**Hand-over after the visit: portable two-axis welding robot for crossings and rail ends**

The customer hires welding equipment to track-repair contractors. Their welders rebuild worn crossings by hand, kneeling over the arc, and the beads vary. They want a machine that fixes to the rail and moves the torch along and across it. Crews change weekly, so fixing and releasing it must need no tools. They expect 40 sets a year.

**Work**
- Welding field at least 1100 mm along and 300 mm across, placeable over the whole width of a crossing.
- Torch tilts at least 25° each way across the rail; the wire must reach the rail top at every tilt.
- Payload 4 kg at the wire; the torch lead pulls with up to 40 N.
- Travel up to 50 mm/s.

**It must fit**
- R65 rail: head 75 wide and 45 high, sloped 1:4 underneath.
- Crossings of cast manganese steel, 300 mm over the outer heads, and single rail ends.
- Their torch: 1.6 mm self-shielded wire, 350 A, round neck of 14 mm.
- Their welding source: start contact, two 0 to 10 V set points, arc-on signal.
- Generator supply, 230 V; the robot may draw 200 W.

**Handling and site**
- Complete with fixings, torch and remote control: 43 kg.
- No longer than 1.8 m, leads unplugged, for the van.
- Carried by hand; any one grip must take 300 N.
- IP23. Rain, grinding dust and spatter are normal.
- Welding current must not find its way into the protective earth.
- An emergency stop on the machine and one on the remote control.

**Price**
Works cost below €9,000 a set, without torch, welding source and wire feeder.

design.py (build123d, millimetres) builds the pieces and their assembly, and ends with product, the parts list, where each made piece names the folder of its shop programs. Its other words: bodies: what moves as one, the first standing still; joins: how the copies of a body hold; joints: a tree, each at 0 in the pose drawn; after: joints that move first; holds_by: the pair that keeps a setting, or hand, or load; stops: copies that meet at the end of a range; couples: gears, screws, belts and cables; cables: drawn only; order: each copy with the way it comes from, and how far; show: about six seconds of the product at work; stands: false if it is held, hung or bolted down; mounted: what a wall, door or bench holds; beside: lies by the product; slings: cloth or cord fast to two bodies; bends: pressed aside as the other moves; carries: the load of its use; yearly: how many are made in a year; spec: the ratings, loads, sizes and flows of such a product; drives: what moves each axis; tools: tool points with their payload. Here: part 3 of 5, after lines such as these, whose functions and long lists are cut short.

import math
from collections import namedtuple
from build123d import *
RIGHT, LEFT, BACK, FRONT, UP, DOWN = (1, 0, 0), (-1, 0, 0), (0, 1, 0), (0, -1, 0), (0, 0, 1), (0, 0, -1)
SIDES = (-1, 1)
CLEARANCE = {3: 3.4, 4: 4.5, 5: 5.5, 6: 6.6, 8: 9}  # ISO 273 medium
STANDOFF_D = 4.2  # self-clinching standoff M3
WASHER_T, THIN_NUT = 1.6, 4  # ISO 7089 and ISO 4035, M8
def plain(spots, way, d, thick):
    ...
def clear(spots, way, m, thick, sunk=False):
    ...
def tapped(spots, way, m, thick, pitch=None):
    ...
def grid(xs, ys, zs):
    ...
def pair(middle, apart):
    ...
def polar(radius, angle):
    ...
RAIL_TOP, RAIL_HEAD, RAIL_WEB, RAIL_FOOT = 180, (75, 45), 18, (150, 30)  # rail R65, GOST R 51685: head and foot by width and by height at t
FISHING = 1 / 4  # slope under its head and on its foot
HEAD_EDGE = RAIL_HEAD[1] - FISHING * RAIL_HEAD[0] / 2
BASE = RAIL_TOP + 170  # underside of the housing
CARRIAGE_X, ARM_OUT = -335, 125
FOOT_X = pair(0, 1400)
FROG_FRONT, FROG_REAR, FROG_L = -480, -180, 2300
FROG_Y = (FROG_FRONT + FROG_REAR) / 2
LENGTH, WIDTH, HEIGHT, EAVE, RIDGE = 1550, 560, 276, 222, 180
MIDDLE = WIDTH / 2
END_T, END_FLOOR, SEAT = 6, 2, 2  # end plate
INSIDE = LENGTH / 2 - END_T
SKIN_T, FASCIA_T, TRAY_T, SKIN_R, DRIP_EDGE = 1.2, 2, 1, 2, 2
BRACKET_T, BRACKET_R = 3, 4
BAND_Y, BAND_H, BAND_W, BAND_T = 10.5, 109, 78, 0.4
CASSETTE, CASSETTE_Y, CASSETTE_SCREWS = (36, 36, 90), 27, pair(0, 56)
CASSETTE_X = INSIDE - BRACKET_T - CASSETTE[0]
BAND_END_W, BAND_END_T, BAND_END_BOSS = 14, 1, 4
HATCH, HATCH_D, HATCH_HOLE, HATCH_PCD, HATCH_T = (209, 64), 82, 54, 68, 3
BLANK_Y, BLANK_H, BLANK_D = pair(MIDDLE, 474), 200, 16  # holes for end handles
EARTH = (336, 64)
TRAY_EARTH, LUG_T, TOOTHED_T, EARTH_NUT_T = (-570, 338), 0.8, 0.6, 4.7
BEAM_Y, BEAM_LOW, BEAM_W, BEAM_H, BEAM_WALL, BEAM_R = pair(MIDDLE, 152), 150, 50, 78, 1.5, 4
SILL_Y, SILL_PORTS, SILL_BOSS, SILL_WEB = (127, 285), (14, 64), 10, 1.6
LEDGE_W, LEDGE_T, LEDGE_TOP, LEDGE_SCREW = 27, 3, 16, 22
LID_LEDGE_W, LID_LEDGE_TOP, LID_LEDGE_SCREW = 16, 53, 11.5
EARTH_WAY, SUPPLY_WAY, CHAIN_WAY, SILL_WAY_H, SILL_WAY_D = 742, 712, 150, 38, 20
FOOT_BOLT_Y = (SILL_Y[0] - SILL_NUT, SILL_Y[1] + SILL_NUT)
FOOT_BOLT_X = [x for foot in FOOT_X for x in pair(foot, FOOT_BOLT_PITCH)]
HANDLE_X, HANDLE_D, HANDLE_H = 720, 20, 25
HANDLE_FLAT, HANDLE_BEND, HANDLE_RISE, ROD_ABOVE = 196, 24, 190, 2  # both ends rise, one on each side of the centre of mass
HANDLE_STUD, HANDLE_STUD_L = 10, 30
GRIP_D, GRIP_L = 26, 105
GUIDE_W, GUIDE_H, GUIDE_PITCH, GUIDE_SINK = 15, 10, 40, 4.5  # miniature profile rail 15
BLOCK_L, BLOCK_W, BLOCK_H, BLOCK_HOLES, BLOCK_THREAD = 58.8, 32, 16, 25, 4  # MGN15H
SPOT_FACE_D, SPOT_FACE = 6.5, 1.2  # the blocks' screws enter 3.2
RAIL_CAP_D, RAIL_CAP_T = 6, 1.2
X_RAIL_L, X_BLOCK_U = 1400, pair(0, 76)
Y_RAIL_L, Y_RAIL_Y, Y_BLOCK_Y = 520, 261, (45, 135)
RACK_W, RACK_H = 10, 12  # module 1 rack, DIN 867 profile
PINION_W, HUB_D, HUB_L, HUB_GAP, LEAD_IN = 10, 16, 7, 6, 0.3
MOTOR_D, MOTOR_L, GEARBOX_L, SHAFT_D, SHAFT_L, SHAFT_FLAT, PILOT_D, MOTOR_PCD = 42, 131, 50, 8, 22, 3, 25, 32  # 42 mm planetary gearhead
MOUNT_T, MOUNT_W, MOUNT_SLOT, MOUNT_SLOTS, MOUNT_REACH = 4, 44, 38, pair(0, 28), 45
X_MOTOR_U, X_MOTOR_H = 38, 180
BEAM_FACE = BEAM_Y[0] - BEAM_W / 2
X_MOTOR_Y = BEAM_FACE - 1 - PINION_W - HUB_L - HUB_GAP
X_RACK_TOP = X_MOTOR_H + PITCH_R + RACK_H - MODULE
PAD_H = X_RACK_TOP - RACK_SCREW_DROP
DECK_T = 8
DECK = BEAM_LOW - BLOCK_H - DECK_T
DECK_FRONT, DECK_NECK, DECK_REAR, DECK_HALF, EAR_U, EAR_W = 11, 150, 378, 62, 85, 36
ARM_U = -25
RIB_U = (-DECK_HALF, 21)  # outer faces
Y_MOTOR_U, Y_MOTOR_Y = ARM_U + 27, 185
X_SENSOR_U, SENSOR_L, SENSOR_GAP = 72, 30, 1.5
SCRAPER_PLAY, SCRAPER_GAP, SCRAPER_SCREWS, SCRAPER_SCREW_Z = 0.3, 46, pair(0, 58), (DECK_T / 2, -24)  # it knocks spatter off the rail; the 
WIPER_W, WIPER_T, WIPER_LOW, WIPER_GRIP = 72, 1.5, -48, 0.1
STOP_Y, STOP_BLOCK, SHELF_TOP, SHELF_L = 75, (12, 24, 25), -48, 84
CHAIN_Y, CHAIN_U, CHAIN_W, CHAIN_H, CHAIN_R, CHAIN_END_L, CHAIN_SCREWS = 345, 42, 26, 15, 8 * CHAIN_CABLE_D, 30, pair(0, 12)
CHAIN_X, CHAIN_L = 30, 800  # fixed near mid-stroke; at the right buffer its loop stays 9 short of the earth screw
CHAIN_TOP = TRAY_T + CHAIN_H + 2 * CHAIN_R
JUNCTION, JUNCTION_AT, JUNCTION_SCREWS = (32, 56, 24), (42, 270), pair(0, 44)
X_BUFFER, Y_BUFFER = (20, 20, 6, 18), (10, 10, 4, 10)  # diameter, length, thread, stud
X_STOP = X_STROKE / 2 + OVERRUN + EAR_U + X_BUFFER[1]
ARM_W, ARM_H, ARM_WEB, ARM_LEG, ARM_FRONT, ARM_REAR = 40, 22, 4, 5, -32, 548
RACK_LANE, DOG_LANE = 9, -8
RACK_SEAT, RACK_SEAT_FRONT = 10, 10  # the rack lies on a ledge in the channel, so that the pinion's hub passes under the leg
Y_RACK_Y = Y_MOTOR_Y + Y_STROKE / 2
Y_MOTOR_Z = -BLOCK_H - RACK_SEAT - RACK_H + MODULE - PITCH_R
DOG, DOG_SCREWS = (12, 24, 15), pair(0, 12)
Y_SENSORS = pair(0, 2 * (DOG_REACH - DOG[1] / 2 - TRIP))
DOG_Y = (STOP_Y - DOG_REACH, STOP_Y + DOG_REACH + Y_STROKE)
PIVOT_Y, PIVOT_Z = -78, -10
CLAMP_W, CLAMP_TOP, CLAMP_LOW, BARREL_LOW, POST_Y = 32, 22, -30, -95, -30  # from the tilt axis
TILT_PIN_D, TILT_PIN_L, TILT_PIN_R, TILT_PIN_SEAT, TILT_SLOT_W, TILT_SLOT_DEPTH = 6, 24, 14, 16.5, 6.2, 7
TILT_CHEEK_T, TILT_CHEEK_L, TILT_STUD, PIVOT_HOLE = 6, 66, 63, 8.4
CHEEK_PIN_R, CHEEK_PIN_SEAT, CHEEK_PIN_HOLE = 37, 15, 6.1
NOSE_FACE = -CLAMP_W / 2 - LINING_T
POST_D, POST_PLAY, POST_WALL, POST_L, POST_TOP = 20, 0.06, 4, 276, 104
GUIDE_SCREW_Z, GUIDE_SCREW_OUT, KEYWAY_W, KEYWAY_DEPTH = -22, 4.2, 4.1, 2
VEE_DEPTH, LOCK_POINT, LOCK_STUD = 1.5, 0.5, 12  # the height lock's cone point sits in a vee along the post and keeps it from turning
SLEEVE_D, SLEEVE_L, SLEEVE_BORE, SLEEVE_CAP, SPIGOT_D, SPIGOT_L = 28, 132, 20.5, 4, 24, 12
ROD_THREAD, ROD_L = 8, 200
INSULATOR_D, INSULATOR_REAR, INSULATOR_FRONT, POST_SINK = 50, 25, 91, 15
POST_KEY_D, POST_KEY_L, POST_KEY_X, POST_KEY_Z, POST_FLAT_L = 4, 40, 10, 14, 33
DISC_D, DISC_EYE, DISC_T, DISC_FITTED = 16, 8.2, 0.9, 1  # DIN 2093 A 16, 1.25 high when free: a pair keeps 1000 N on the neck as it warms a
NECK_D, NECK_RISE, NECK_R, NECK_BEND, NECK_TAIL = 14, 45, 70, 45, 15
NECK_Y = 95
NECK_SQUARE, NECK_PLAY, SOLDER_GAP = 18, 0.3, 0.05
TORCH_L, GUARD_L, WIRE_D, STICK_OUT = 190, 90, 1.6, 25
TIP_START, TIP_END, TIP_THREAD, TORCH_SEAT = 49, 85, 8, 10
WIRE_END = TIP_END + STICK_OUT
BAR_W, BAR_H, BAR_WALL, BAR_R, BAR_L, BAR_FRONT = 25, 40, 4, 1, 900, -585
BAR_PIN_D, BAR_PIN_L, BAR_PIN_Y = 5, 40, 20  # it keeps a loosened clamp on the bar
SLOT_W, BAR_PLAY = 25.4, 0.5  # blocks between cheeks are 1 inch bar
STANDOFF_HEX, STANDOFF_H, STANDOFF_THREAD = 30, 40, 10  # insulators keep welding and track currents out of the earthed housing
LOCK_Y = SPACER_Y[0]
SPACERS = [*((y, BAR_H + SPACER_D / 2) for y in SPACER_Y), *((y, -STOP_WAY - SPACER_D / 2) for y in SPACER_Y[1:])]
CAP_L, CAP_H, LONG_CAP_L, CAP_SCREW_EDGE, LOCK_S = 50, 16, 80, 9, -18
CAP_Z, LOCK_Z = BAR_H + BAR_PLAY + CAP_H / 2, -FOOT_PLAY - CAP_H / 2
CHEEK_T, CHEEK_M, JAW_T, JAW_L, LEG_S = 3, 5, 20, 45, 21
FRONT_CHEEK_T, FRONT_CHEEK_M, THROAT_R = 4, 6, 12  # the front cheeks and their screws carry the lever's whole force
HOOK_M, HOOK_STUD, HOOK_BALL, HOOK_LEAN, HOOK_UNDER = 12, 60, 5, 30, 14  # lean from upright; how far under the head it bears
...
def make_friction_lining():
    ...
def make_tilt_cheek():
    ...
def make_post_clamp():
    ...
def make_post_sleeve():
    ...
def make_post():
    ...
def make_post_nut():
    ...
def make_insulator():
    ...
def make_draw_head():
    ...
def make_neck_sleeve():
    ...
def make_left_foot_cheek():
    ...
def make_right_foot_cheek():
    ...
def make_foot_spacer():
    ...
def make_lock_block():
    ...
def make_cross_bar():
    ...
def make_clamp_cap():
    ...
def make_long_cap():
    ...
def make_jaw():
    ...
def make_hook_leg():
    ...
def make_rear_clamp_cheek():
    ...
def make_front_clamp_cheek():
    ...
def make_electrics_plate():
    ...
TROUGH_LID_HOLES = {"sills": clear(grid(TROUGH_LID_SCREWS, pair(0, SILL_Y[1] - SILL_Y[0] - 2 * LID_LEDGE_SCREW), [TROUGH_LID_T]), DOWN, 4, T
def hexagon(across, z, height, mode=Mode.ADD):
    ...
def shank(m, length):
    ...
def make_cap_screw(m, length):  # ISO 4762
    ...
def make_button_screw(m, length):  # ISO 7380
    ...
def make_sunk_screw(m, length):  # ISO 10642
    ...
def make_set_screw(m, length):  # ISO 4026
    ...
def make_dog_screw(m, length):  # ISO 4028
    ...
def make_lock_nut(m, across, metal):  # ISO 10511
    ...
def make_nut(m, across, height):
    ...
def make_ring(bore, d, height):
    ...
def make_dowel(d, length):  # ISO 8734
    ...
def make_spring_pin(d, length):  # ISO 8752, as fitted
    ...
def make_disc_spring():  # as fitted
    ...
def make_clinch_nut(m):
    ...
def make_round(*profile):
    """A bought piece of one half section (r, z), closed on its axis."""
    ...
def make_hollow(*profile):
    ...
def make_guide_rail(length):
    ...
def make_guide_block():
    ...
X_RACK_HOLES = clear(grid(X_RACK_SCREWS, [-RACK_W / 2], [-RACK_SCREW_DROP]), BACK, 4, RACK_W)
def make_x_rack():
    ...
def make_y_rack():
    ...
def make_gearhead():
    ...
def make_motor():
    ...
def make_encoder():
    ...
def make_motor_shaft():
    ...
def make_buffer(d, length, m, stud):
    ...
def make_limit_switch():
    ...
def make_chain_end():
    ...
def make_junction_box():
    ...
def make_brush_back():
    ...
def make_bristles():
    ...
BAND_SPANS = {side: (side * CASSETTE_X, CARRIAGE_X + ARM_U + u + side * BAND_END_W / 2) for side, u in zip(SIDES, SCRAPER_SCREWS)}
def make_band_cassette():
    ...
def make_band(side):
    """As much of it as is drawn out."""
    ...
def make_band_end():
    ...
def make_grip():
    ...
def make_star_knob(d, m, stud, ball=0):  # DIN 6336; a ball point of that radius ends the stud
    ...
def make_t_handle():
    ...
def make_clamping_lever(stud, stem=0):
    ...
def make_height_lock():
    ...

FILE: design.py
def make_fluted_knob(d, height, m=0, stud=0):
    """With a stud, or else a bore for a 6 mm shaft."""
    with BuildPart() as knob:
        Cylinder(d / 2, height, align=ON)
        chamfer(knob.edges().group_by(Axis.Z)[-1], 0.06 * d)
        with Locations((0, 0, 0.3 * height)):
            with PolarLocations(0.53 * d, 12):
                Cylinder(0.07 * d, height, align=ON, mode=Mode.SUBTRACT)
        if stud:
            revolve(turned([*shank(m, stud), (0, 0)]))
        else:
            Cylinder(2.98, 11, align=ON, mode=Mode.SUBTRACT)
    return knob.part


def make_plunger_body():
    with BuildPart() as body:
        Cylinder(PLUNGER_D / 2, PLUNGER_THREAD, align=UNDER)
        chamfer(body.edges().group_by(Axis.Z)[0], 0.6 * PLUNGER_PITCH)
        hexagon(PLUNGER_AF, 0, PLUNGER_HEX)
        Hole(PLUNGER_PIN / 2 + 0.03)
    return body.part


def make_plunger_pin():
    r, knob, tip, low = PLUNGER_PIN / 2, PLUNGER_KNOB_D / 2, -PLUNGER_THREAD - PLUNGER_TRAVEL, PLUNGER_HEX
    return make_round((r - 0.5, tip), (r, tip + 0.5), (r, low), (0.6 * knob, low), (0.6 * knob, low + 9, 5), (knob, low + 14, 3), (knob, low + PLUNGER_KNOB_H, 7))


def make_bar_plug():
    with BuildPart() as plug:
        with BuildSketch():
            RectangleRounded(BAR_W, BAR_H, BAR_R + 1)
        extrude(amount=4)
        chamfer(plug.edges().group_by(Axis.Z)[-1], 1)
        with BuildSketch():  # its ribs as squeezed
            RectangleRounded(BAR_W - 2 * BAR_WALL + 0.06, BAR_H - 2 * BAR_WALL + 0.06, 2)
            RectangleRounded(BAR_W - 13, BAR_H - 13, 1, mode=Mode.SUBTRACT)
        extrude(amount=-12)
    return plug.part


def make_foot_insulator():
    with BuildPart() as insulator:
        hexagon(STANDOFF_HEX, 5, STANDOFF_H - 10)
        Cylinder(STANDOFF_HEX / 2 - 1, STANDOFF_H, align=ON)
        Cylinder(3, STANDOFF_H + STANDOFF_THREAD, align=ON)
        Cylinder(3, STANDOFF_THREAD + 1, align=ON, mode=Mode.SUBTRACT)
    return insulator.part


def make_tube_plug(d, bore):  # its ribs as squeezed
    return make_round((bore / 2 - 0.4, -9), (bore / 2 + 0.03, -8), (bore / 2 + 0.03, 0), (d / 2, 0), (d / 2, 3, 2))


def make_hole_plug(d, wall):
    return make_round((d / 2 - 0.6, -wall - 4), (d / 2 + 0.4, -wall - 0.4), (d / 2, -wall), (d / 2, 0), (d / 2 + 2, 0), (d / 2 + 2, 1.6, 1))


def make_cable_bush():
    web, hole = SILL_WEB / 2, SILL_WAY_D / 2
    return make_hollow((8.6, -5), (hole - 0.5, -5), (hole + 0.4, -web - 0.4), (hole, -web), (hole, web), (12, web), (12, 2.5, 1), (8.6, 2.5, 1))


SOCKET_BACK, SOCKET_FACE, PLUG_L = 16, 12, 58
# Pendant and welding source differ in gender, poles and key, so neither lead mates with the other's socket; the live half of each has the sleeves
INSERT_D, INSERT_L, INSERT_PLAY, PIN_SETBACK = 15, 8, 0.1, 2
PENDANT_CODING, SOURCE_CODING = (9, 3, 100), (6, 1, 270)  # outer and inner contacts, angle of the key


def make_socket():
    return make_round((8, -SOCKET_BACK), (8, -11), (10, -11), (10, 0), (12.5, 0), (12.5, 3), (10, 3), (10, SOCKET_FACE))


def make_plug():
    return make_hollow((0, SOCKET_FACE), (10, SOCKET_FACE), (10, 4), (12.5, 4), (12.5, 17), (10, 18), (10, 40), (6, 46), (5.5, PLUG_L), (0, PLUG_L))


def insert_section(coding, play):
    outer, inner, key = coding
    with BuildSketch() as insert:
        Circle(INSERT_D / 2 + play)
        with Locations([*PolarLocations(4.8, outer), *PolarLocations(1.8 * (inner > 1), inner)]):
            Circle(0.7 - play, mode=Mode.SUBTRACT)
        with PolarLocations(INSERT_D / 2, 1, key):
            Rectangle(3 - 2 * play, 2.5 - 2 * play, mode=Mode.SUBTRACT)
    return Plane.XY.offset(SOCKET_FACE) * insert.sketch


def make_female_half(shell, coding, way):
    with BuildPart() as half:
        add(shell)
        extrude(insert_section(coding, 0), way * (INSERT_L - 0.3))
    return half.part


def make_male_half(shell, coding, way):
    with BuildPart() as half:
        add(shell)
        extrude(insert_section(coding, INSERT_PLAY), way * INSERT_L, mode=Mode.SUBTRACT)
        with Locations((0, 0, SOCKET_FACE)):  # the key enters before the pins
            Cylinder(INSERT_D / 2 - 1.8, 2 * PIN_SETBACK, mode=Mode.SUBTRACT)
    return half.part


def make_stop_body(hole, collar, high, deep):
    """Yellow collar, threaded barrel and two contact blocks."""
    return make_hollow((0, -deep), (hole / 2 - 0.6, -deep), (hole / 2 - 0.6, -12), (hole / 2, -12), (hole / 2, 0), (collar / 2, 0), (collar / 2 - 2, high, 1.5), (0.3 * hole + 0.1, high), (0.3 * hole + 0.1, -8), (0, -8))

def make_stop_head(hole, d, high):
    return make_round((0.3 * hole, -4), (0.3 * hole, high + 4), (d / 2, high + 4, 1), (d / 2, high + 16, 7))


def make_fuse_holder():
    return make_round((4, -32), (5.5, -26), (5.5, -10), (6, -10), (6, 0), (8, 0), (8, 3), (6, 3), (6, 11, 1))


def make_mains_switch():
    with BuildPart() as switch:
        revolve(turned([(0, -22), (9, -22), (9, -10), (10, -10), (10, 0), (12, 0), (12, 2, 1), (0, 2)]))
        with Locations(Location((0, 0, 2.5), (10, 0, 0))):  # rocker under its sealing cap
            Cylinder(8.3, 5)
    return switch.part


def lugged_case(size, screws, way):
    """A case with a fixing lug at two ends."""
    with BuildPart() as case:
        Box(*size, align=ON)
        fillet(case.edges().filter_by(Axis.Z), 2)
        with BuildSketch():
            SlotCenterToCenter(screws[1] - screws[0], 12, rotation=way)
            with Locations([polar(s, way) for s in screws]):
                Circle(CLEARANCE[4] / 2, mode=Mode.SUBTRACT)
        extrude(amount=1.5)
    return case.part


def make_mains_filter():
    return lugged_case(FILTER, FILTER_SCREWS, 0)


def make_stop_relay():
    return lugged_case(RELAY, RELAY_SCREWS, 90)


SUPPLY_TAPS = tapped(grid(*SUPPLY_SCREWS, [0]), UP, 4, 4.5)


def make_power_supply():
    with BuildPart() as supply:
        Box(*SUPPLY, align=ON)
        with Locations((-SUPPLY[0] / 2, 0, 18)):  # step down to the covered terminals
            Box(34, SUPPLY[1], SUPPLY[2], align=ON, mode=Mode.SUBTRACT)
        with Locations((8, 0, SUPPLY[2])):  # vents
            with GridLocations(12, 48, 14, 2):
                Box(4, 40, 2, mode=Mode.SUBTRACT)
        drill({"taps": SUPPLY_TAPS})
    return supply.part


def make_earth_bar():
    with BuildPart() as bar:
        Box(*EARTH_BAR, align=ON)
        with Locations([(x, 0, EARTH_BAR[2]) for x in EARTH_BAR_WAYS]):  # a clamping screw for each wire
            Cylinder(2.7, 4, align=ON)
        drill({"wires": plain(grid(EARTH_BAR_WAYS, [EARTH_BAR[1] / 2], [EARTH_BAR[2] / 2]), FRONT, 3, EARTH_BAR[1]),
               "screws": clear(grid(EARTH_BAR_SCREWS, [0], [0]), UP, 4, EARTH_BAR[2])})
    return bar.part


LUG_REACH = 16


def make_earth_lug():
    with BuildPart() as lug:
        Cylinder(5, LUG_T, align=ON)
        Box(LUG_REACH, 4, LUG_T, align=(Align.MIN, Align.CENTER, Align.MIN))
        with Locations((LUG_REACH, 0, 0)):
            Box(8, 4.5, 4.5, align=(Align.MAX, Align.CENTER, Align.MIN))
        Hole(5.3 / 2)
    return lug.part


def make_toothed_washer():  # DIN 6797 A, M5
    with BuildPart() as washer:
        Cylinder(5, TOOTHED_T, align=ON)
        with PolarLocations(5, 8):
            Box(2.4, 1.4, TOOTHED_T, align=ON, mode=Mode.SUBTRACT)
        Hole(5.3 / 2)
    return washer.part


def make_display():
    with BuildPart() as display:
        Box(*LCD, PCB_T, align=UNDER)
        Box(109, 32, 7.6, align=ON)
        drill({"screws": plain(grid(*LCD_SCREWS, [0]), DOWN, 3.5, PCB_T)})
    return display.part


def make_keypad():
    with BuildPart() as pad:
        with BuildSketch():
            RectangleRounded(*KEYPAD, 8)
            with Locations((0, LCD_Y)):
                Rectangle(*WINDOW, mode=Mode.SUBTRACT)
        extrude(amount=KEYPAD_T)
        with BuildSketch(Plane.XY.offset(KEYPAD_T)):  # embossed keys: four directions, enter, start
            with Locations((0, 8)):
                RectangleRounded(20, 20, 3)
                with PolarLocations(28, 4):
                    RegularPolygon(13, 3)
            with Locations((0, -52)):
                RectangleRounded(50, 18, 4)
        extrude(amount=0.6)
    return pad.part


def make_keypad_window():
    with BuildPart() as window:
        Box(*WINDOW, KEYPAD_T, align=ON)
    return window.part


def make_trim_pot():
    return make_round((8.2, -BOX_T - 8.5), (8.2, -BOX_T), (3.5, -BOX_T), (3.5, 4), (3, 4), (3, 16))


def make_reset_button():
    return make_round((5, -20), (5, -10), (6, -10), (6, 0), (7.5, 0), (7, 2), (4.5, 2), (4.5, 4.5, 1))


PENDANT_CABLE_D, GLAND_L = 8, 50


def make_gland():
    bore = PENDANT_CABLE_D / 2
    with BuildPart() as gland:
        revolve(turned([(0, -8), (8, -8), (8, 0), (9.4, 0), (9.4, 20), (7, 23), (5.5, GLAND_L), (0, GLAND_L)]))
        hexagon(20, 0.5, 5)
        hexagon(20, 9, 8)
        Hole(bore)
    return gland.part


# ================================================================ torch: the neck stands on z and bends toward x
def onward(place, run, turn=0):
    """A place further along the torch, leaning over by turn."""
    return place * Pos(0, 0, run) * Rot(0, turn, 0)


NECK_END = onward(Pos(NECK_R, 0, NECK_RISE) * Rot(0, NECK_BEND, 0) * Pos(-NECK_R, 0, 0), NECK_TAIL)
TORCH_ROWS = [(0, 0, 14, 13), (12, 1, 21, 17), (40, 3, 26, 19), (70, 2, 22, 18), (110, 3, 19, 17), (150, 6, 20, 17), (TORCH_L, 12, 19, 17)]  # along, drop, half height, half width
GUARD_START = NECK_END * Pos(TORCH_ROWS[-1][1], 0, TORCH_L)
GUARD_LEAN = 35
GUARD_END = onward(onward(GUARD_START, 14, GUARD_LEAN), GUARD_L)
GUARD_TAP = tapped([(TORCH_ROWS[-1][1], 0, TORCH_L)], DOWN, 24, TORCH_SEAT, pitch=1.5)


def make_torch_neck():
    with BuildPart() as neck:
        with BuildLine(Plane.XZ):
            Line((0, -TIP_START), (0, NECK_RISE))
            bend = CenterArc((NECK_R, NECK_RISE), NECK_R, 180, -NECK_BEND)
            Line(bend @ 1, bend @ 1 + (bend % 1) * (NECK_TAIL + TORCH_SEAT))
        with BuildSketch(Plane.XY.offset(-TIP_START)):
            Circle(NECK_D / 2)
            Circle(WIRE_D / 2 + 0.4, mode=Mode.SUBTRACT)
        sweep()
        with Locations((0, 0, -TIP_START)):  # M6 for the contact tip
            Cylinder(3, TIP_THREAD + 2, align=ON, mode=Mode.SUBTRACT)
    return neck.part


def make_contact_tip():  # in one with the wire's stick-out
    return make_round((WIRE_D / 2, -WIRE_END), (WIRE_D / 2, -TIP_END), (2.5, -TIP_END), (4, 5 - TIP_END), (4, 18 - TIP_END), (6, 20 - TIP_END), (6, -TIP_START), (3, -TIP_START), (3, TIP_THREAD - TIP_START))


def make_torch_handle():
    with BuildPart() as handle:
        for z, drop, high, wide in TORCH_ROWS:
            with BuildSketch(Plane((drop, 0, z))):
                Ellipse(high, wide)
        loft()
        extrude(Plane.XZ * outline([(15, 25), (35, 34, 4), (36, 74, 4), (12, 84)]), 8, both=True)  # trigger
        with Locations([facing((drop, side * (wide - 2), z), (0, side, 0)) for side in SIDES for z, drop, _, wide in TORCH_ROWS[2::3]]):  # screws that join its two shells
            Cylinder(3.5, 5, align=ON, mode=Mode.SUBTRACT)
            Cylinder(2.7, 1, align=ON)
        with Locations((TORCH_ROWS[-1][1], 0, TORCH_L)):  # collar
            Cylinder(TORCH_ROWS[-1][2] + 2, 10, align=UNDER)
        Cylinder(NECK_D / 2, TORCH_SEAT, align=ON, mode=Mode.SUBTRACT)
        drill({"guard": GUARD_TAP})
    return handle.part


def make_torch_guard():
    coils = [c for z in range(26, GUARD_L - 7, 8) for c in ((10, z), (12.5, z + 1.5), (12.5, z + 3.5), (10, z + 5))]
    with BuildPart() as guard:
        Cylinder(16, 8, align=ON)
        Cylinder(GUARD_TAP.tap / 2, TORCH_SEAT - 2, align=UNDER)
        with Locations((0, 0, 14.5)):
            Sphere(14)
        with Locations(onward(Pos(), 14, GUARD_LEAN)):
            add(make_round((13, 0), (13, 22), *coils, (10, GUARD_L)))
    return guard.part


# ================================================================ workpiece
def make_crossing():
    """A length of crossing: two wing rails of R65 section, the nose between them, and 46 wide flangeways."""
    half, end, way = (FROG_REAR - FROG_FRONT) / 2, FROG_L / 2, 46
    axis = half - RAIL_HEAD[0] / 2
    web, toe = axis + RAIL_WEB / 2, axis + RAIL_FOOT[0] / 2
    side = [(toe, 0), (toe, RAIL_FOOT[1] - FISHING * RAIL_FOOT[0] / 2, 4), (web, RAIL_FOOT[1] - FISHING * RAIL_WEB / 2, 25),
            (web, RAIL_TOP - RAIL_HEAD[1] + FISHING * RAIL_WEB / 2, 12), (half, RAIL_TOP - HEAD_EDGE, 3), (half, RAIL_TOP, 15)]
    groove = [(-end, 62), (-750, 32), (-450, way), (end, 64 + way), (end, 64), (-450, 3)]
    with BuildPart() as crossing:
        extrude(Plane.YZ * outline([*side, *((-c[0], *c[1:]) for c in side[::-1])]), end, both=True)
        Box(FROG_L, 2 * axis - RAIL_WEB, RAIL_TOP - 75, align=ON, mode=Mode.SUBTRACT)
        extrude(Plane.XY.offset(RAIL_TOP) * outline([*groove, *((x, -y) for x, y in groove[::-1])]), -50, mode=Mode.SUBTRACT)
    return crossing.part


# ================================================================ where each copy stands
def heads(frame, holes, lift=0):
    """Places of screws that enter the holes at their mouths, lift before them."""
    return [frame * facing(Vector(spot) - Vector(holes.way) * lift, -Vector(holes.way)) for spot in holes.spots]


def backs(frame, holes):
    """Places of screws or nuts on the holes' far side."""
    return [frame * facing(Vector(spot) + Vector(holes.way) * holes.depth, holes.way) for spot in holes.spots]


def sunk_by(places, depth):
    return [place * Pos(0, 0, -depth) for place in places]


def flat(lists):
    return [item for items in lists for item in items]


OVER, ROUND, ACROSS = Rot(180, 0, 0), Rot(0, 0, 180), Rot(0, 0, 90)
HOUSING = Pos(0, 0, BASE)
ENDS = {side: HOUSING * Pos(side * INSIDE, 0, 0) for side in SIDES}
BEAMS = [HOUSING * Pos(0, BEAM_Y[0], BEAM_LOW), HOUSING * Pos(0, BEAM_Y[1], BEAM_LOW) * ROUND]
SILLS = [HOUSING * Pos(0, SILL_Y[0], 0) * ROUND, HOUSING * Pos(0, SILL_Y[1], 0)]
SADDLES = [HOUSING * Pos(side * HANDLE_X, 0, 0) for side in SIDES]
HANDLES = [saddle * Pos(0, MIDDLE, HEIGHT + HANDLE_H / 2) for saddle in SADDLES]
RODS = flat(heads(handle, HANDLE_HOLES[f"rod {side}"]) for handle in HANDLES for side in SIDES)
HATCHES = [ENDS[side] * facing((side * END_T, *HATCH), (side, 0, 0), BACK) for side in SIDES]
EARTHS = [*(ENDS[side] * facing((0, *EARTH), (-side, 0, 0), UP) for side in SIDES), HOUSING * Pos(*TRAY_EARTH, TRAY_T) * ROUND,
          HOUSING * facing(FASCIA_HOLES["earth"].spots[0], FASCIA_HOLES["earth"].way, LEFT) * Pos(0, 0, FASCIA_T)]  # masked from the coat
STOPS = [HOUSING * Pos(-X_STOP, MIDDLE, BEAM_LOW) * ROUND, HOUSING * Pos(X_STOP, MIDDLE, BEAM_LOW)]
X_RAILS = [HOUSING * Pos(0, y, BEAM_LOW) * OVER for y in BEAM_Y]
X_RACK = HOUSING * Pos(X_MOTOR_U, BEAM_FACE - RACK_W / 2, X_RACK_TOP)
CHASSIS = HOUSING * Pos(0, CHASSIS_Y, LEDGE_TOP)
TROUGH_LIDS = [HOUSING * Pos(x, CHASSIS_Y, LID_LEDGE_TOP) for x in TROUGH_LID_X]
CARRIAGE = HOUSING * Pos(CARRIAGE_X, 0, DECK)
MOTORS = [CARRIAGE * facing((X_MOTOR_U, X_MOTOR_Y, X_MOTOR_H - DECK), BACK, RIGHT), CARRIAGE * facing((Y_MOTOR_U, Y_MOTOR_Y, Y_MOTOR_Z), LEFT, FRONT)]
PINIONS = [motor * Pos(0, 0, HUB_GAP) for motor in MOTORS]
MOTOR_SEAT = CARRIAGE * Pos(X_MOTOR_U, MOTOR_FOOT_Y, DECK_T)
SHELF = CARRIAGE * Pos(RIB_U[0], STOP_Y, 0)
BUFFER_BLOCK = SHELF * Pos(SHELF_LANE, 0, SHELF_TOP)
RACK_BRUSH = SHELF * Pos(BRUSH_LANE, 0, SHELF_TOP)
CHAIN_BRACKET = CARRIAGE * Pos(CHAIN_U, 0, 0)
WIPER = CARRIAGE * Pos(ARM_U, DECK_FRONT - BAND_END_T, 0)
SCRAPER = WIPER * Pos(0, -WIPER_T, 0)
ARM = CARRIAGE * Pos(ARM_U, -ARM_OUT, -BLOCK_H)
PIVOT = ARM * Pos(0, PIVOT_Y, PIVOT_Z)
TILT_CHEEK = PIVOT * Pos(-NOSE_FACE, 0, 0)
SLEEVE_TOP = PIVOT * Pos(0, POST_Y, CLAMP_TOP + SLEEVE_L)
POST = PIVOT * Pos(0, POST_Y, POST_TOP)
INSULATOR = POST * Pos(0, 0, POST_SINK - POST_L)
TORCH = INSULATOR * Pos(0, -NECK_Y, 0)
DRAW_SEAT = INSULATOR * facing((0, INSULATOR_REAR + WASHER_T, 0), BACK)
FEET = [Pos(x, 0, RAIL_TOP) for x in FOOT_X]
BARS = [foot * Pos(0, BAR_FRONT, BAR_H / 2) for foot in FEET]
REAR_CLAMPS = [foot * Pos(0, FROG_REAR, 0) for foot in FEET]
FRONT_CLAMPS = [foot * Pos(0, FROG_FRONT, 0) * ROUND for foot in FEET]
PLUNGERS = flat(backs(clamp, LEG_HOLES["plunger"]) for clamp in FRONT_CLAMPS)
CHEEK_X, FRONT_CHEEK_X = pair(0, SLOT_W + CHEEK_T), pair(0, SLOT_W + FRONT_CHEEK_T)
PENDANT = facing((*PENDANT_AT, (HOOP[1] + HOOP_D) / 2), (*polar(1, PENDANT_TURN), 0), (*polar(1, PENDANT_TURN + 90), 0))
LID = PENDANT * Pos(0, 0, BOX[2])
CONTROLS = {name: heads(PENDANT, (BOX_HOLES | BOX_TOP_HOLES)[name])[0] for name in (*SIDE_CONTROLS, "gland")}
CAGE_HANDLE = PENDANT * Pos(-HOOP[0] / 2, CAGE_HANDLE_Y, HOOP_Z[1]) * Rot(0, CAGE_HANDLE_ANGLE, 0) * facing((0, 0, 0), BACK, DOWN)


def on_ends(pattern):
    return flat(backs(ENDS[side], end_holes(side)[pattern]) for side in SIDES if pattern in end_holes(side))


PENDANT_PORT, MAINS_PORT, SOURCE_PORT = ([port] for port in on_ends("sockets"))
PENDANT_SEALS = [PENDANT * facing((x, y, -STRAP_T if y else 0), DOWN) for x, y, _ in BOX_HOLES["pillars"].spots] + heads(LID, LID_HOLES["pillars"])


def through_cheeks(clamp, screws, thick=CHEEK_T):
    return [clamp * facing((side * (SLOT_W / 2 + thick), s, z), (side, 0, 0)) for side in SIDES for s, z in screws]


AT = {
    "Left end plate": [ENDS[-1]],
    "Right end plate": [ENDS[1]],
    "Beam": BEAMS,
    "Beam screw": on_ends("beam"),
    "Sill": SILLS,
    "Sill screw": on_ends("sill"),
    "Sill nut": flat(heads(sill, SILL_HOLES["nuts"]) for sill in SILLS),
    "Grommet": heads(SILLS[1], SILL_HOLES["ways"], -SILL_WEB / 2),
    "Sill plug": heads(SILLS[0], SILL_HOLES["ways"]),
    "Left corner bracket": [ENDS[-1]],
    "Right corner bracket": [ENDS[1]],
    "Corner nut": flat(backs(ENDS[side], corner_holes(side)[name]) for side in SIDES for name in ("plate", "fascia")),
    "Corner screw": on_ends("corner"),
    "Cover": [HOUSING],
    "Cover screw": flat(heads(HOUSING, holes) for name, holes in COVER_HOLES.items() if name.startswith("ends")),
    "Seam screw": heads(HOUSING, COVER_HOLES["seam"]),
    "Seam nut": heads(HOUSING, TRAY_HOLES["seam"]),
    "Fascia": [HOUSING],
    "Hood stud": [place * OVER for place in heads(HOUSING, COVER_HOLES["studs"])],
    "Hood nut": backs(HOUSING, FASCIA_HOLES["studs"]),
    "Fascia screw": heads(HOUSING, FASCIA_HOLES["ends"]),
    "Fascia stud": [place * OVER for place in heads(HOUSING, FASCIA_HOLES["guide"])],
    "Band guide": [HOUSING],
    "Band guide nut": backs(HOUSING, BAND_GUIDE_HOLES["studs"]),
    "Tray": [HOUSING],
    "Tray screw": heads(HOUSING, TRAY_HOLES["sills"]),
    "Band cassette": [HOUSING * facing((side * CASSETTE_X, CASSETTE_Y, BAND_H), (0, 0, side), (side, 0, 0)) for side in SIDES],
    "Cassette screw": flat(heads(ENDS[side], corner_holes(side)["cassette"]) for side in SIDES),
    "Left band": [HOUSING * Pos(sum(BAND_SPANS[-1]) / 2, BAND_Y, BAND_H)],
    "Right band": [HOUSING * Pos(sum(BAND_SPANS[1]) / 2, BAND_Y, BAND_H)],
    "Service cover": HATCHES,
    "Service cover screw": [hatch * Pos(x, y, HATCH_T) for hatch in HATCHES for x, y in HATCH_SCREWS],
    "Hole plug": on_ends("blanks"),
    "Handle saddle": SADDLES,
    "Saddle nut": flat(heads(saddle, SADDLE_HOLES["nuts"]) for saddle in SADDLES),
    "Saddle shim": [saddle * facing((0, MIDDLE + side * (MIDDLE - BEAM_FACE), PAD_H), (0, side, 0), RIGHT) for saddle in SADDLES for side in SIDES],
    "Saddle screw": flat(heads(saddle, SADDLE_HOLES[f"leg {side}"]) for saddle in SADDLES for side in SIDES),
    "Handle bar": HANDLES,
    "Handle screw": flat(heads(handle, HANDLE_HOLES["roof"]) for handle in HANDLES),
    "Grip rod": RODS,
    "Handle stud": sunk_by(RODS, -HANDLE_STUD_L / 2),
    "Grip": sunk_by(RODS, GRIP_L - 3 - HANDLE_RISE),
    "X rail": X_RAILS,
    "X rail screw": [rail * Pos(x, 0, GUIDE_H - GUIDE_SINK) for rail in X_RAILS for x in X_RAIL_SCREWS],
    "X rack": [X_RACK],
    "X rack screw": heads(X_RACK, X_RACK_HOLES),
    "Stop bracket": STOPS,
    "Stop bracket screw": flat(heads(stop, STOP_HOLES["beams"]) for stop in STOPS),
    "X buffer": flat(heads(stop, STOP_HOLES["buffer"]) for stop in STOPS),
    "X buffer nut": flat(backs(stop, STOP_HOLES["buffer"]) for stop in STOPS),
    "Carriage": [CARRIAGE],
    "X block": [rail * Pos(CARRIAGE_X + u, 0, 0) for rail in X_RAILS for u in X_BLOCK_U],
    "X block screw": heads(CARRIAGE, CARRIAGE_HOLES["x blocks"], -SPOT_FACE),
    "Y block": [CARRIAGE * Pos(ARM_U, y, -BLOCK_H) * ACROSS for y in Y_BLOCK_Y],
    "Y block screw": heads(CARRIAGE, CARRIAGE_HOLES["y blocks"], -SPOT_FACE),
    "Motor foot": [MOTOR_SEAT],
    "Motor foot screw": heads(MOTOR_SEAT, MOTOR_FOOT_HOLES["deck"]),
    "Motor plate": MOTORS,
    "Motor plate screw": [motor * facing((x, MOUNT_SLOT, 0), DOWN) for motor in MOTORS for x in MOUNT_SLOTS],
    "Gearhead": MOTORS,
    "Motor": [MOTORS[0], MOTORS[1] * ROUND],
    "Encoder": [MOTORS[0], MOTORS[1] * ROUND],
    "Motor shaft": MOTORS,
    "Gearhead screw": flat(heads(motor, MOUNT_HOLES["motor"]) for motor in MOTORS),
    "Pinion": PINIONS,
    "Pinion screw": [pinion * facing((SHAFT_FLAT + 4, 0, HUB_L / 2), RIGHT) for pinion in PINIONS],
    "Limit switch": [*(CARRIAGE * Pos(u, MIDDLE, BEAM_LOW - BRACKET_T - SENSOR_GAP - DECK) for u in pair(0, 2 * X_SENSOR_U)),
                     *(SHELF * Pos(SHELF_LANE, y, -BLOCK_H - ARM_WEB - DOG[2] - SENSOR_GAP) for y in Y_SENSORS)],
    "Limit switch nut": heads(CARRIAGE, CARRIAGE_HOLES["sensors"]) + heads(SHELF, SHELF_HOLES["sensors"]),
    "Stop shelf": [SHELF],
    "Shelf screw": heads(SHELF, SHELF_HOLES["block"]) + heads(SHELF, SHELF_HOLES["rib"]),
    "Buffer block": [BUFFER_BLOCK],
    "Y buffer": backs(BUFFER_BLOCK, STOP_BLOCK_HOLES["buffers"]) + heads(BUFFER_BLOCK, STOP_BLOCK_HOLES["buffers"]),
    "Brush back": [RACK_BRUSH],
    "Brush bristles": [RACK_BRUSH],
    "Brush screw": heads(SHELF, SHELF_HOLES["brush"]),
    "Band end": [WIPER * Pos(u, 0, 0) for u in SCRAPER_SCREWS],
    "Arm wiper": [WIPER],
    "Scraper": [SCRAPER],
    "Scraper screw": heads(SCRAPER, SCRAPER_HOLES["screws"]),
    "Junction box": [CARRIAGE * Pos(*JUNCTION_AT, 0)],
    "Junction screw": sunk_by(backs(CARRIAGE, CARRIAGE_HOLES["junction"]), -JUNCTION[2]),
    "Chain bracket": [CHAIN_BRACKET],
    "Chain bracket screw": heads(CHAIN_BRACKET, CHAIN_BRACKET_HOLES["deck"]),
    "Chain end": [HOUSING * Pos(CHAIN_X, CHAIN_Y, TRAY_T), CARRIAGE * Pos(CHAIN_U, CHAIN_Y, CHAIN_TOP - DECK) * OVER],
    "Chain end screw": heads(HOUSING, TRAY_HOLES["chain"]) + heads(CHAIN_BRACKET, CHAIN_BRACKET_HOLES["chain"]),
    "Arm": [ARM],
    "Y rail": [ARM * Pos(0, Y_RAIL_Y, 0) * ACROSS],
    "Y rail screw": heads(ARM, ARM_HOLES["rail"], GUIDE_H - GUIDE_SINK),
    "Rail cap": heads(ARM, ARM_HOLES["rail"], GUIDE_H),
    "Y rack": [ARM * Pos(RACK_LANE, Y_RACK_Y, -RACK_SEAT) * ACROSS],
    "Stop dog": [ARM * Pos(DOG_LANE, y, -ARM_WEB - DOG[2]) for y in DOG_Y],
    "Arm screw": heads(ARM, ARM_HOLES["rack"]) + heads(ARM, ARM_HOLES["dogs"]),
    "Nose block": [ARM],
    "Nose screw": heads(ARM, ARM_HOLES["nose"]),
    "Tilt pin": heads(ARM, NOSE_HOLES["pin"], -TILT_PIN_SEAT) + heads(ARM, NOSE_HOLES["cheek pin"], -CHEEK_PIN_SEAT),
    "Friction lining": [PIVOT * Pos(x, 0, 0) for x in (NOSE_FACE, CLAMP_W / 2)],
    "Tilt cheek": [TILT_CHEEK],
    "Tilt washer": heads(TILT_CHEEK, TILT_CHEEK_HOLES["pivot"]),
    "Tilt lever": [TILT_CHEEK * facing((TILT_CHEEK_T + WASHER_T, 0, 0), RIGHT, UP)],
    "Post clamp": [PIVOT],
    "Post sleeve": sunk_by([SLEEVE_TOP], SLEEVE_L),
    "Guide screw": heads(PIVOT, POST_CLAMP_HOLES["guide"], GUIDE_SCREW_OUT),
    "Guide nut": heads(PIVOT, POST_CLAMP_HOLES["guide"]),
    "Height lock": [PIVOT * facing((VEE_DEPTH - POST_D / 2 - LOCK_POINT - LOCK_STUD, POST_Y, GUIDE_SCREW_Z), LEFT)],
    "Height screw": sunk_by([SLEEVE_TOP], -18),
    "Height screw nut": [SLEEVE_TOP * Pos(0, 0, z) for z in (-SLEEVE_CAP - 2 * THIN_NUT, -SLEEVE_CAP - THIN_NUT, 0.05)],
    "Height handle": sunk_by([SLEEVE_TOP], -THIN_NUT - 0.05),
    "Post": [POST],
    "Post nut": [POST],
    "Insulator": [INSULATOR],
    "Post key": heads(INSULATOR, INSULATOR_HOLES["key"], -POST_KEY_L),
    "Draw head": [TORCH * Pos(0, NECK_PLAY / math.sqrt(2), 0)],
    "Draw washer": sunk_by([DRAW_SEAT], WASHER_T),
    "Draw spring": [DRAW_SEAT, DRAW_SEAT * Pos(0, 0, 2 * DISC_FITTED) * OVER],
    "Draw knob": sunk_by([DRAW_SEAT], -2 * DISC_FITTED),
    "Torch neck": [TORCH],
    "Neck sleeve": [TORCH * Rot(0, 0, 45)],
    "Contact tip": [TORCH],
    "Torch handle": [TORCH * NECK_END],
    "Torch guard": [TORCH * GUARD_START],
    "Left foot cheek": FEET,
    "Right foot cheek": FEET,

    "Foot insulator": [Pos(at) for at in grid(FOOT_BOLT_X, FOOT_BOLT_Y, [BASE - STANDOFF_H])],
    "Foot bolt": flat(heads(foot, foot_holes(side)["bolts"]) for foot in FEET for side in SIDES),
    "Foot spacer": [foot * facing((0, y, z), RIGHT) for foot in FEET for y, z in SPACERS],
    "Spacer screw": flat(through_cheeks(foot, SPACERS) for foot in FEET),
    "Lock block": [foot * Pos(0, 0, LOCK_Z) for foot in FEET],
    "Lock cap screw": flat(heads(foot, foot_holes(side)["lock"]) for foot in FEET for side in SIDES),
    "Bar lock screw": [foot * Pos(0, LOCK_Y, -25) * OVER for foot in FEET],
    "Cross bar": BARS,
    "Bar stop screw": flat(heads(bar, BAR_HOLES["stop"]) for bar in BARS),
    "Bar plug": [foot * facing((0, y, BAR_H / 2), way, RIGHT) for foot in FEET for y, way in ((BAR_FRONT, FRONT), (BAR_FRONT + BAR_L, BACK))],
    "Bar pin": [bar * facing((0, BAR_PIN_Y, 0), RIGHT, FRONT) for bar in BARS],
    "Clamp cap": [clamp * Pos(0, CAP_L / 2, CAP_Z) for clamp in REAR_CLAMPS],
    "Rear clamp cheek": [clamp * Pos(x, 0, 0) for clamp in REAR_CLAMPS for x in CHEEK_X],
    "Jaw": [clamp * Pos(0, JAW_T / 2, 0) for clamp in REAR_CLAMPS],
    "Rear clamp screw": flat(through_cheeks(clamp, REAR_CHEEK_SCREWS) for clamp in REAR_CLAMPS),
    "Star knob": [clamp * Pos(0, CAP_L / 2, BAR_H + 25) for clamp in REAR_CLAMPS],
    "Front clamp cheek": [clamp * Pos(x, 0, 0) for clamp in FRONT_CLAMPS for x in FRONT_CHEEK_X],
    "Long cap": [clamp * Pos(0, 0, CAP_Z) for clamp in FRONT_CLAMPS],
    "Hook leg": FRONT_CLAMPS,
    "Front clamp screw": flat(through_cheeks(clamp, FRONT_CHEEK_SCREWS, FRONT_CHEEK_T) for clamp in FRONT_CLAMPS),
    "Clamp lever": [clamp * Pos(0, LOCK_S, BAR_H + LEVER_STUD) * ACROSS for clamp in FRONT_CLAMPS],  # once tight, its handle is lifted and laid along the bar, clear of the torch
    "Hook screw": flat(heads(clamp, LEG_HOLES["hook"], HOOK_STUD - HOOK_BALL - TOE[1]) for clamp in FRONT_CLAMPS),
    "Plunger body": PLUNGERS,
    "Plunger pin": PLUNGERS,
    "Electrics plate": [CHASSIS],
    "Electrics plate screw": heads(CHASSIS, CHASSIS_HOLES["sills"]),
    "Electrics nut": heads(CHASSIS, CHASSIS_HOLES["nuts"]) + heads(CHASSIS, CHASSIS_HOLES["earth"]),
    "Board standoff": [place * OVER for place in heads(CHASSIS, CHASSIS_HOLES["standoffs"])],
    "Mains filter": [CHASSIS * Pos(FILTER_X, 0, CHASSIS_T)],
    "Stop relay": [CHASSIS * Pos(RELAY_X, 0, CHASSIS_T)],
    "Lug screw": sunk_by(backs(CHASSIS, CHASSIS_HOLES["nuts"]), -1.5),
    "Power supply": [CHASSIS * Pos(SUPPLY_X, 0, CHASSIS_T)],
    "Supply screw": heads(CHASSIS, CHASSIS_HOLES["supply"]),
    "Driver board": [CHASSIS * Pos(DRIVER_X, 0, BOARD_LIFT)],
    "Interface board": [CHASSIS * Pos(INTERFACE_X, 0, BOARD_LIFT)],
    "Board screw": [CHASSIS * Pos(x, y, BOARD_LIFT + PCB_T) for x, y, _ in CHASSIS_HOLES["standoffs"].spots],
    "Earth bar": [CHASSIS * Pos(*EARTH_BAR_AT, CHASSIS_T)],
    "Earth bar screw": sunk_by(backs(CHASSIS, CHASSIS_HOLES["earth"]), -EARTH_BAR[2]),
    "Electrics lid": TROUGH_LIDS,
    "Electrics lid screw": flat(heads(lid, TROUGH_LID_HOLES["sills"]) for lid in TROUGH_LIDS),
    "Pendant socket": PENDANT_PORT,
    "Source socket": SOURCE_PORT,
    "Socket nut": sunk_by(PENDANT_PORT + SOURCE_PORT, END_T + 3),
    "Pendant plug": PENDANT_PORT,
    "Source plug": SOURCE_PORT,
    "Mains inlet": MAINS_PORT,
    "Mains inlet nut": sunk_by(MAINS_PORT, END_T + 3),
    "Mains coupler": MAINS_PORT,
    "Stop button body": on_ends("stop"),
    "Stop button head": on_ends("stop"),
    "Stop button nut": sunk_by(on_ends("stop"), END_FLOOR + 6),
    "Earth screw": on_ends("earth"),
    "Earth stud": [place * OVER for holes in (TRAY_HOLES, COVER_HOLES) for place in heads(HOUSING, holes["earth"])],
    "Earth washer": EARTHS,
    "Earth lug": sunk_by(EARTHS, -TOOTHED_T - EARTH_NUT_T),
    "Earth nut": sunk_by(EARTHS, -TOOTHED_T),
    "Earth lock nut": sunk_by(EARTHS, -TOOTHED_T - EARTH_NUT_T - LUG_T),
    "Fuse holder": heads(HOUSING, TRAY_HOLES["fuse"]),
    "Fuse holder nut": heads(HOUSING, TRAY_HOLES["fuse"], -TRAY_T - 3),
    "Mains switch": heads(HOUSING, TRAY_HOLES["switch"]),
    "Mains switch nut": heads(HOUSING, TRAY_HOLES["switch"], -TRAY_T - 3),
    "Mains cover": [ENDS[-1]],
    "Mains cover screw": on_ends("mains"),
    "Cage hoop": [PENDANT * Pos(0, 0, z) for z in HOOP_Z],
    "Cage strut": [PENDANT * facing((x, y, HOOP_Z[0]), BACK, UP) for y in STRUT_Y for x in pair(0, HOOP[0])],
    "Cage strap": [PENDANT * turn * Pos(0, STRUT_Y[1], -STRAP_T) for turn in (ROUND, Pos())],
    "Cage handle": [CAGE_HANDLE],
    "Cage plug": [CAGE_HANDLE * facing((CAGE_HANDLE_L, 0, 0), RIGHT)],
    "Pendant box": [PENDANT],
    "Pendant top": [PENDANT],
    "Pendant base": [PENDANT],
    "Pendant pillar": backs(PENDANT, BOX_HOLES["pillars"]),
    "Sealing washer": PENDANT_SEALS,
    "Pendant screw": sunk_by(PENDANT_SEALS, -SEAL_T),
    "Pendant gasket": [LID],
    "Pendant lid": [LID],
    "Lid standoff": [place * OVER for place in heads(LID, LID_HOLES["standoffs"])],
    "Display": [LID * Pos(0, LCD_Y, LID_T - LID_LIFT)],
    "Pendant board": [LID * Pos(0, CONTROL_Y, LID_T - LID_LIFT) * Rot(0, 180, 0)],
    "Lid board screw": [place * OVER for place in heads(LID, LID_HOLES["standoffs"], -LID_LIFT - PCB_T)],
    "Keypad": [LID * Pos(0, 0, LID_T)],
    "Keypad window": [LID * Pos(0, LCD_Y, LID_T)],
    "Pendant stop body": [CONTROLS["stop"]],
    "Pendant stop head": [CONTROLS["stop"]],
    "Pendant stop nut": sunk_by([CONTROLS["stop"]], BOX_T + 6),
    "Trim pot": [CONTROLS["speed"], CONTROLS["feed"]],
    "Trim pot nut": [CONTROLS["speed"], CONTROLS["feed"]],
    "Trim knob": sunk_by([CONTROLS["speed"], CONTROLS["feed"]], -5),
    "Reset button": [CONTROLS["reset"]],
    "Reset button nut": sunk_by([CONTROLS["reset"]], BOX_T + 3),
    "Gland": [CONTROLS["gland"]],
    "Gland nut": sunk_by([CONTROLS["gland"]], BOX_T + 5),
    "Crossing": [Pos(0, FROG_Y, 0)],
}


def placed(name, piece):
    return [place * piece for place in AT[name]]


if __name__ == "__main__":
    assembly = Compound(children=[
        *placed("Left end plate", make_left_end_plate()),  # Left end plate
        *placed("Right end plate", make_right_end_plate()),  # Right end plate
        *placed("Beam", make_beam()),  # Beam
        *placed("Beam screw", make_button_screw(8, 20)),  # Beam screw
        *placed("Sill", make_sill()),  # Sill
        *placed("Sill screw", make_button_screw(6, 20)),  # Sill screw
        *placed("Sill nut", make_clinch_nut(6)),  # Sill nut
        *placed("Grommet", make_cable_bush()),  # Grommet
        *placed("Sill plug", make_hole_plug(SILL_WAY_D, SILL_WEB)),  # Sill plug
        *placed("Left corner bracket", make_left_corner_bracket()),  # Left corner bracket
        *placed("Right corner bracket", make_right_corner_bracket()),  # Right corner bracket
        *placed("Corner nut", make_clinch_nut(5)),  # Corner nut
        *placed("Corner screw", make_button_screw(5, 12)),  # Corner screw
        *placed("Cover", make_cover()),  # Cover
        *placed("Cover screw", make_button_screw(3, 8)),  # Cover screw
        *placed("Seam screw", make_button_screw(4, 6)),  # Seam screw
        *placed("Seam nut", make_clinch_nut(4)),  # Seam nut
        *placed("Fascia", make_fascia()),  # Fascia
        *placed("Hood stud", make_round((2, 0), (2, 10, 0.4))),  # Hood stud
        *placed("Hood nut", make_lock_nut(4, 7, 3.2)),  # Hood nut
        *placed("Fascia screw", make_button_screw(5, 8)),  # Fascia screw
        *placed("Fascia stud", make_round((2, 0), (2, 10, 0.4))),  # Fascia stud
        *placed("Band guide", make_band_guide()),  # Band guide
        *placed("Band guide nut", make_lock_nut(4, 7, 3.2)),  # Band guide nut
        *placed("Tray", make_tray()),  # Tray
        *placed("Tray screw", make_button_screw(6, 10)),  # Tray screw
        *placed("Band cassette", make_band_cassette()),  # Band cassette
        *placed("Cassette screw", make_sunk_screw(3, 8)),  # Cassette screw
        *placed("Left band", make_band(-1)),  # Left band
        *placed("Right band", make_band(1)),  # Right band
        *placed("Service cover", make_service_cover()),  # Service cover
        *placed("Service cover screw", make_button_screw(3, 8)),  # Service cover screw
        *placed("Hole plug", make_hole_plug(BLANK_D, END_FLOOR)),  # Hole plug
        *placed("Handle saddle", make_handle_saddle()),  # Handle saddle
        *placed("Saddle nut", make_clinch_nut(6)),  # Saddle nut
        *placed("Saddle shim", make_saddle_shim()),  # Saddle shim
        *placed("Saddle screw", make_cap_screw(4, 12)),  # Saddle screw
        *placed("Handle bar", make_handle_bar()),  # Handle bar
        *placed("Handle screw", make_button_screw(6, 40)),  # Handle screw
        *placed("Grip rod", make_grip_rod()),  # Grip rod
        *placed("Handle stud", make_round(*shank(HANDLE_STUD, HANDLE_STUD_L)[1:])),  # Handle stud
        *placed("Grip", make_grip()),  # Grip
        *placed("X rail", make_guide_rail(X_RAIL_L)),  # X rail
        *placed("X rail screw", make_cap_screw(3, 10)),  # X rail screw
        *placed("X rack", make_x_rack()),  # X rack
        *placed("X rack screw", make_button_screw(4, 16)),  # X rack screw
        *placed("Stop bracket", make_stop_bracket()),  # Stop bracket
        *placed("Stop bracket screw", make_cap_screw(3, 8)),  # Stop bracket screw
        *placed("X buffer", make_buffer(*X_BUFFER)),  # X buffer
        *placed("X buffer nut", make_lock_nut(6, 10, 5.2)),  # X buffer nut
        *placed("Carriage", make_carriage()),  # Carriage
        *placed("X block", make_guide_block()),  # X block
        *placed("X block screw", make_cap_screw(3, 10)),  # X block screw
        *placed("Y block", make_guide_block()),  # Y block
        *placed("Y block screw", make_cap_screw(3, 10)),  # Y block screw
        *placed("Motor foot", make_motor_foot()),  # Motor foot
        *placed("Motor foot screw", make_cap_screw(4, 25)),  # Motor foot screw
        *placed("Motor plate", make_motor_plate()),  # Motor plate
        *placed("Motor plate screw", make_cap_screw(4, 12)),  # Motor plate screw
        *placed("Gearhead", make_gearhead()),  # Gearhead
        *placed("Motor", make_motor()),  # Motor
        *placed("Encoder", make_encoder()),  # Encoder
        *placed("Motor shaft", make_motor_shaft()),  # Motor shaft
        *placed("Gearhead screw", make_button_screw(4, 10)),  # Gearhead screw
        *placed("Pinion", make_pinion()),  # Pinion
        *placed("Pinion screw", make_set_screw(4, 4)),  # Pinion screw
        *placed("Limit switch", make_limit_switch()),  # Limit switch
        *placed("Limit switch nut", make_nut(8, 13, THIN_NUT)),  # Limit switch nut
        *placed("Stop shelf", make_stop_shelf()),  # Stop shelf
        *placed("Shelf screw", make_cap_screw(4, 10)),  # Shelf screw
        *placed("Buffer block", make_buffer_block()),  # Buffer block
        *placed("Y buffer", make_buffer(*Y_BUFFER)),  # Y buffer
        *placed("Brush back", make_brush_back()),  # Brush back
        *placed("Brush bristles", make_bristles()),  # Brush bristles
        *placed("Brush screw", make_button_screw(3, 6)),  # Brush screw
        *placed("Band end", make_band_end()),  # Band end
        *placed("Arm wiper", make_arm_wiper()),  # Arm wiper
        *placed("Scraper", make_scraper()),  # Scraper
        *placed("Scraper screw", make_button_screw(4, 12)),  # Scraper screw
        *placed("Junction box", make_junction_box()),  # Junction box
        *placed("Junction screw", make_cap_screw(4, 30)),  # Junction screw
        *placed("Chain bracket", make_chain_bracket()),  # Chain bracket
        *placed("Chain bracket screw", make_cap_screw(4, 10)),  # Chain bracket screw
        *placed("Chain end", make_chain_end()),  # Chain end
        *placed("Chain end screw", make_button_screw(3, 6)),  # Chain end screw
        *placed("Arm", make_arm()),  # Arm
        *placed("Y rail", make_guide_rail(Y_RAIL_L)),  # Y rail
        *placed("Y rail screw", make_cap_screw(3, 10)),  # Y rail screw
        *placed("Rail cap", make_round((RAIL_CAP_D / 2 - 0.2, -RAIL_CAP_T), (RAIL_CAP_D / 2 + 0.02, 0.3 - RAIL_CAP_T), (RAIL_CAP_D / 2 + 0.02, 0))),  # Rail cap
        *placed("Y rack", make_y_rack()),  # Y rack
        *placed("Stop dog", make_stop_dog()),  # Stop dog
        *placed("Arm screw", make_sunk_screw(4, 16)),  # Arm screw
        *placed("Nose block", make_nose_block()),  # Nose block
        *placed("Nose screw", make_button_screw(5, 16)),  # Nose screw
        *placed("Tilt pin", make_dowel(TILT_PIN_D, TILT_PIN_L)),  # Tilt pin
        *placed("Friction lining", make_friction_lining()),  # Friction lining
        *placed("Tilt cheek", make_tilt_cheek()),  # Tilt cheek
        *placed("Tilt washer", make_ring(8.4, 16, WASHER_T)),  # Tilt washer
        *placed("Tilt lever", make_clamping_lever(TILT_STUD)),  # Tilt lever
        *placed("Post clamp", make_post_clamp()),  # Post clamp
        *placed("Post sleeve", make_post_sleeve()),  # Post sleeve
        *placed("Guide screw", make_dog_screw(6, 12)),  # Guide screw
        *placed("Guide nut", make_nut(6, 10, 3)),  # Guide nut
        *placed("Height lock", make_height_lock()),  # Height lock
        *placed("Height screw", make_round((4, -ROD_L), (4, 0))),  # Height screw
        *placed("Height screw nut", make_nut(8, 13, THIN_NUT)),  # Height screw nut
        *placed("Height handle", make_t_handle()),  # Height handle
        *placed("Post", make_post()),  # Post
        *placed("Post nut", make_post_nut()),  # Post nut
        *placed("Insulator", make_insulator()),  # Insulator
        *placed("Post key", make_dowel(POST_KEY_D, POST_KEY_L)),  # Post key
        *placed("Draw head", make_draw_head()),  # Draw head
        *placed("Draw washer", make_ring(8.4, 16, WASHER_T)),  # Draw washer
        *placed("Draw spring", make_disc_spring()),  # Draw spring
        *placed("Draw knob", make_fluted_knob(40, 24, 8, 100)),  # Draw knob
        *placed("Torch neck", make_torch_neck()),  # Torch neck
        *placed("Neck sleeve", make_neck_sleeve()),  # Neck sleeve
        *placed("Contact tip", make_contact_tip()),  # Contact tip
        *placed("Torch handle", make_torch_handle()),  # Torch handle
        *placed("Torch guard", make_torch_guard()),  # Torch guard
        *placed("Left foot cheek", make_left_foot_cheek()),  # Left foot cheek
        *placed("Right foot cheek", make_right_foot_cheek()),  # Right foot cheek
        *placed("Foot insulator", make_foot_insulator()),  # Foot insulator
        *placed("Foot bolt", make_cap_screw(6, 12)),  # Foot bolt
        *placed("Foot spacer", make_foot_spacer()),  # Foot spacer
        *placed("Spacer screw", make_button_screw(6, 12)),  # Spacer screw
        *placed("Lock block", make_lock_block()),  # Lock block
        *placed("Lock cap screw", make_button_screw(5, 12)),  # Lock cap screw
        *placed("Bar lock screw", make_star_knob(40, 8, 25)),  # Bar lock screw
        *placed("Cross bar", make_cross_bar()),  # Cross bar
        *placed("Bar stop screw", make_cap_screw(5, 8)),  # Bar stop screw
        *placed("Bar plug", make_bar_plug()),  # Bar plug
        *placed("Bar pin", make_spring_pin(BAR_PIN_D, BAR_PIN_L)),  # Bar pin
        *placed("Clamp cap", make_clamp_cap()),  # Clamp cap
        *placed("Rear clamp cheek", make_rear_clamp_cheek()),  # Rear clamp cheek
        *placed("Jaw", make_jaw()),  # Jaw
        *placed("Rear clamp screw", make_button_screw(5, 12)),  # Rear clamp screw
        *placed("Star knob", make_star_knob(40, 8, 25)),  # Star knob
        *placed("Front clamp cheek", make_front_clamp_cheek()),  # Front clamp cheek
        *placed("Long cap", make_long_cap()),  # Long cap
        *placed("Hook leg", make_hook_leg()),  # Hook leg
        *placed("Front clamp screw", make_button_screw(FRONT_CHEEK_M, 16)),  # Front clamp screw
        *placed("Clamp lever", make_clamping_lever(LEVER_STUD, LEVER_STEM)),  # Clamp lever
        *placed("Hook screw", make_star_knob(63, HOOK_M, HOOK_STUD, HOOK_BALL)),  # Hook screw
        *placed("Plunger body", make_plunger_body()),  # Plunger body
        *placed("Plunger pin", make_plunger_pin()),  # Plunger pin
        *placed("Electrics plate", make_electrics_plate()),  # Electrics plate
        *placed("Electrics plate screw", make_button_screw(4, 6)),  # Electrics plate screw
        *placed("Electrics nut", make_clinch_nut(4)),  # Electrics nut
        *placed("Board standoff", make_ring(3, STANDOFF_D, BOARD_LIFT)),  # Board standoff
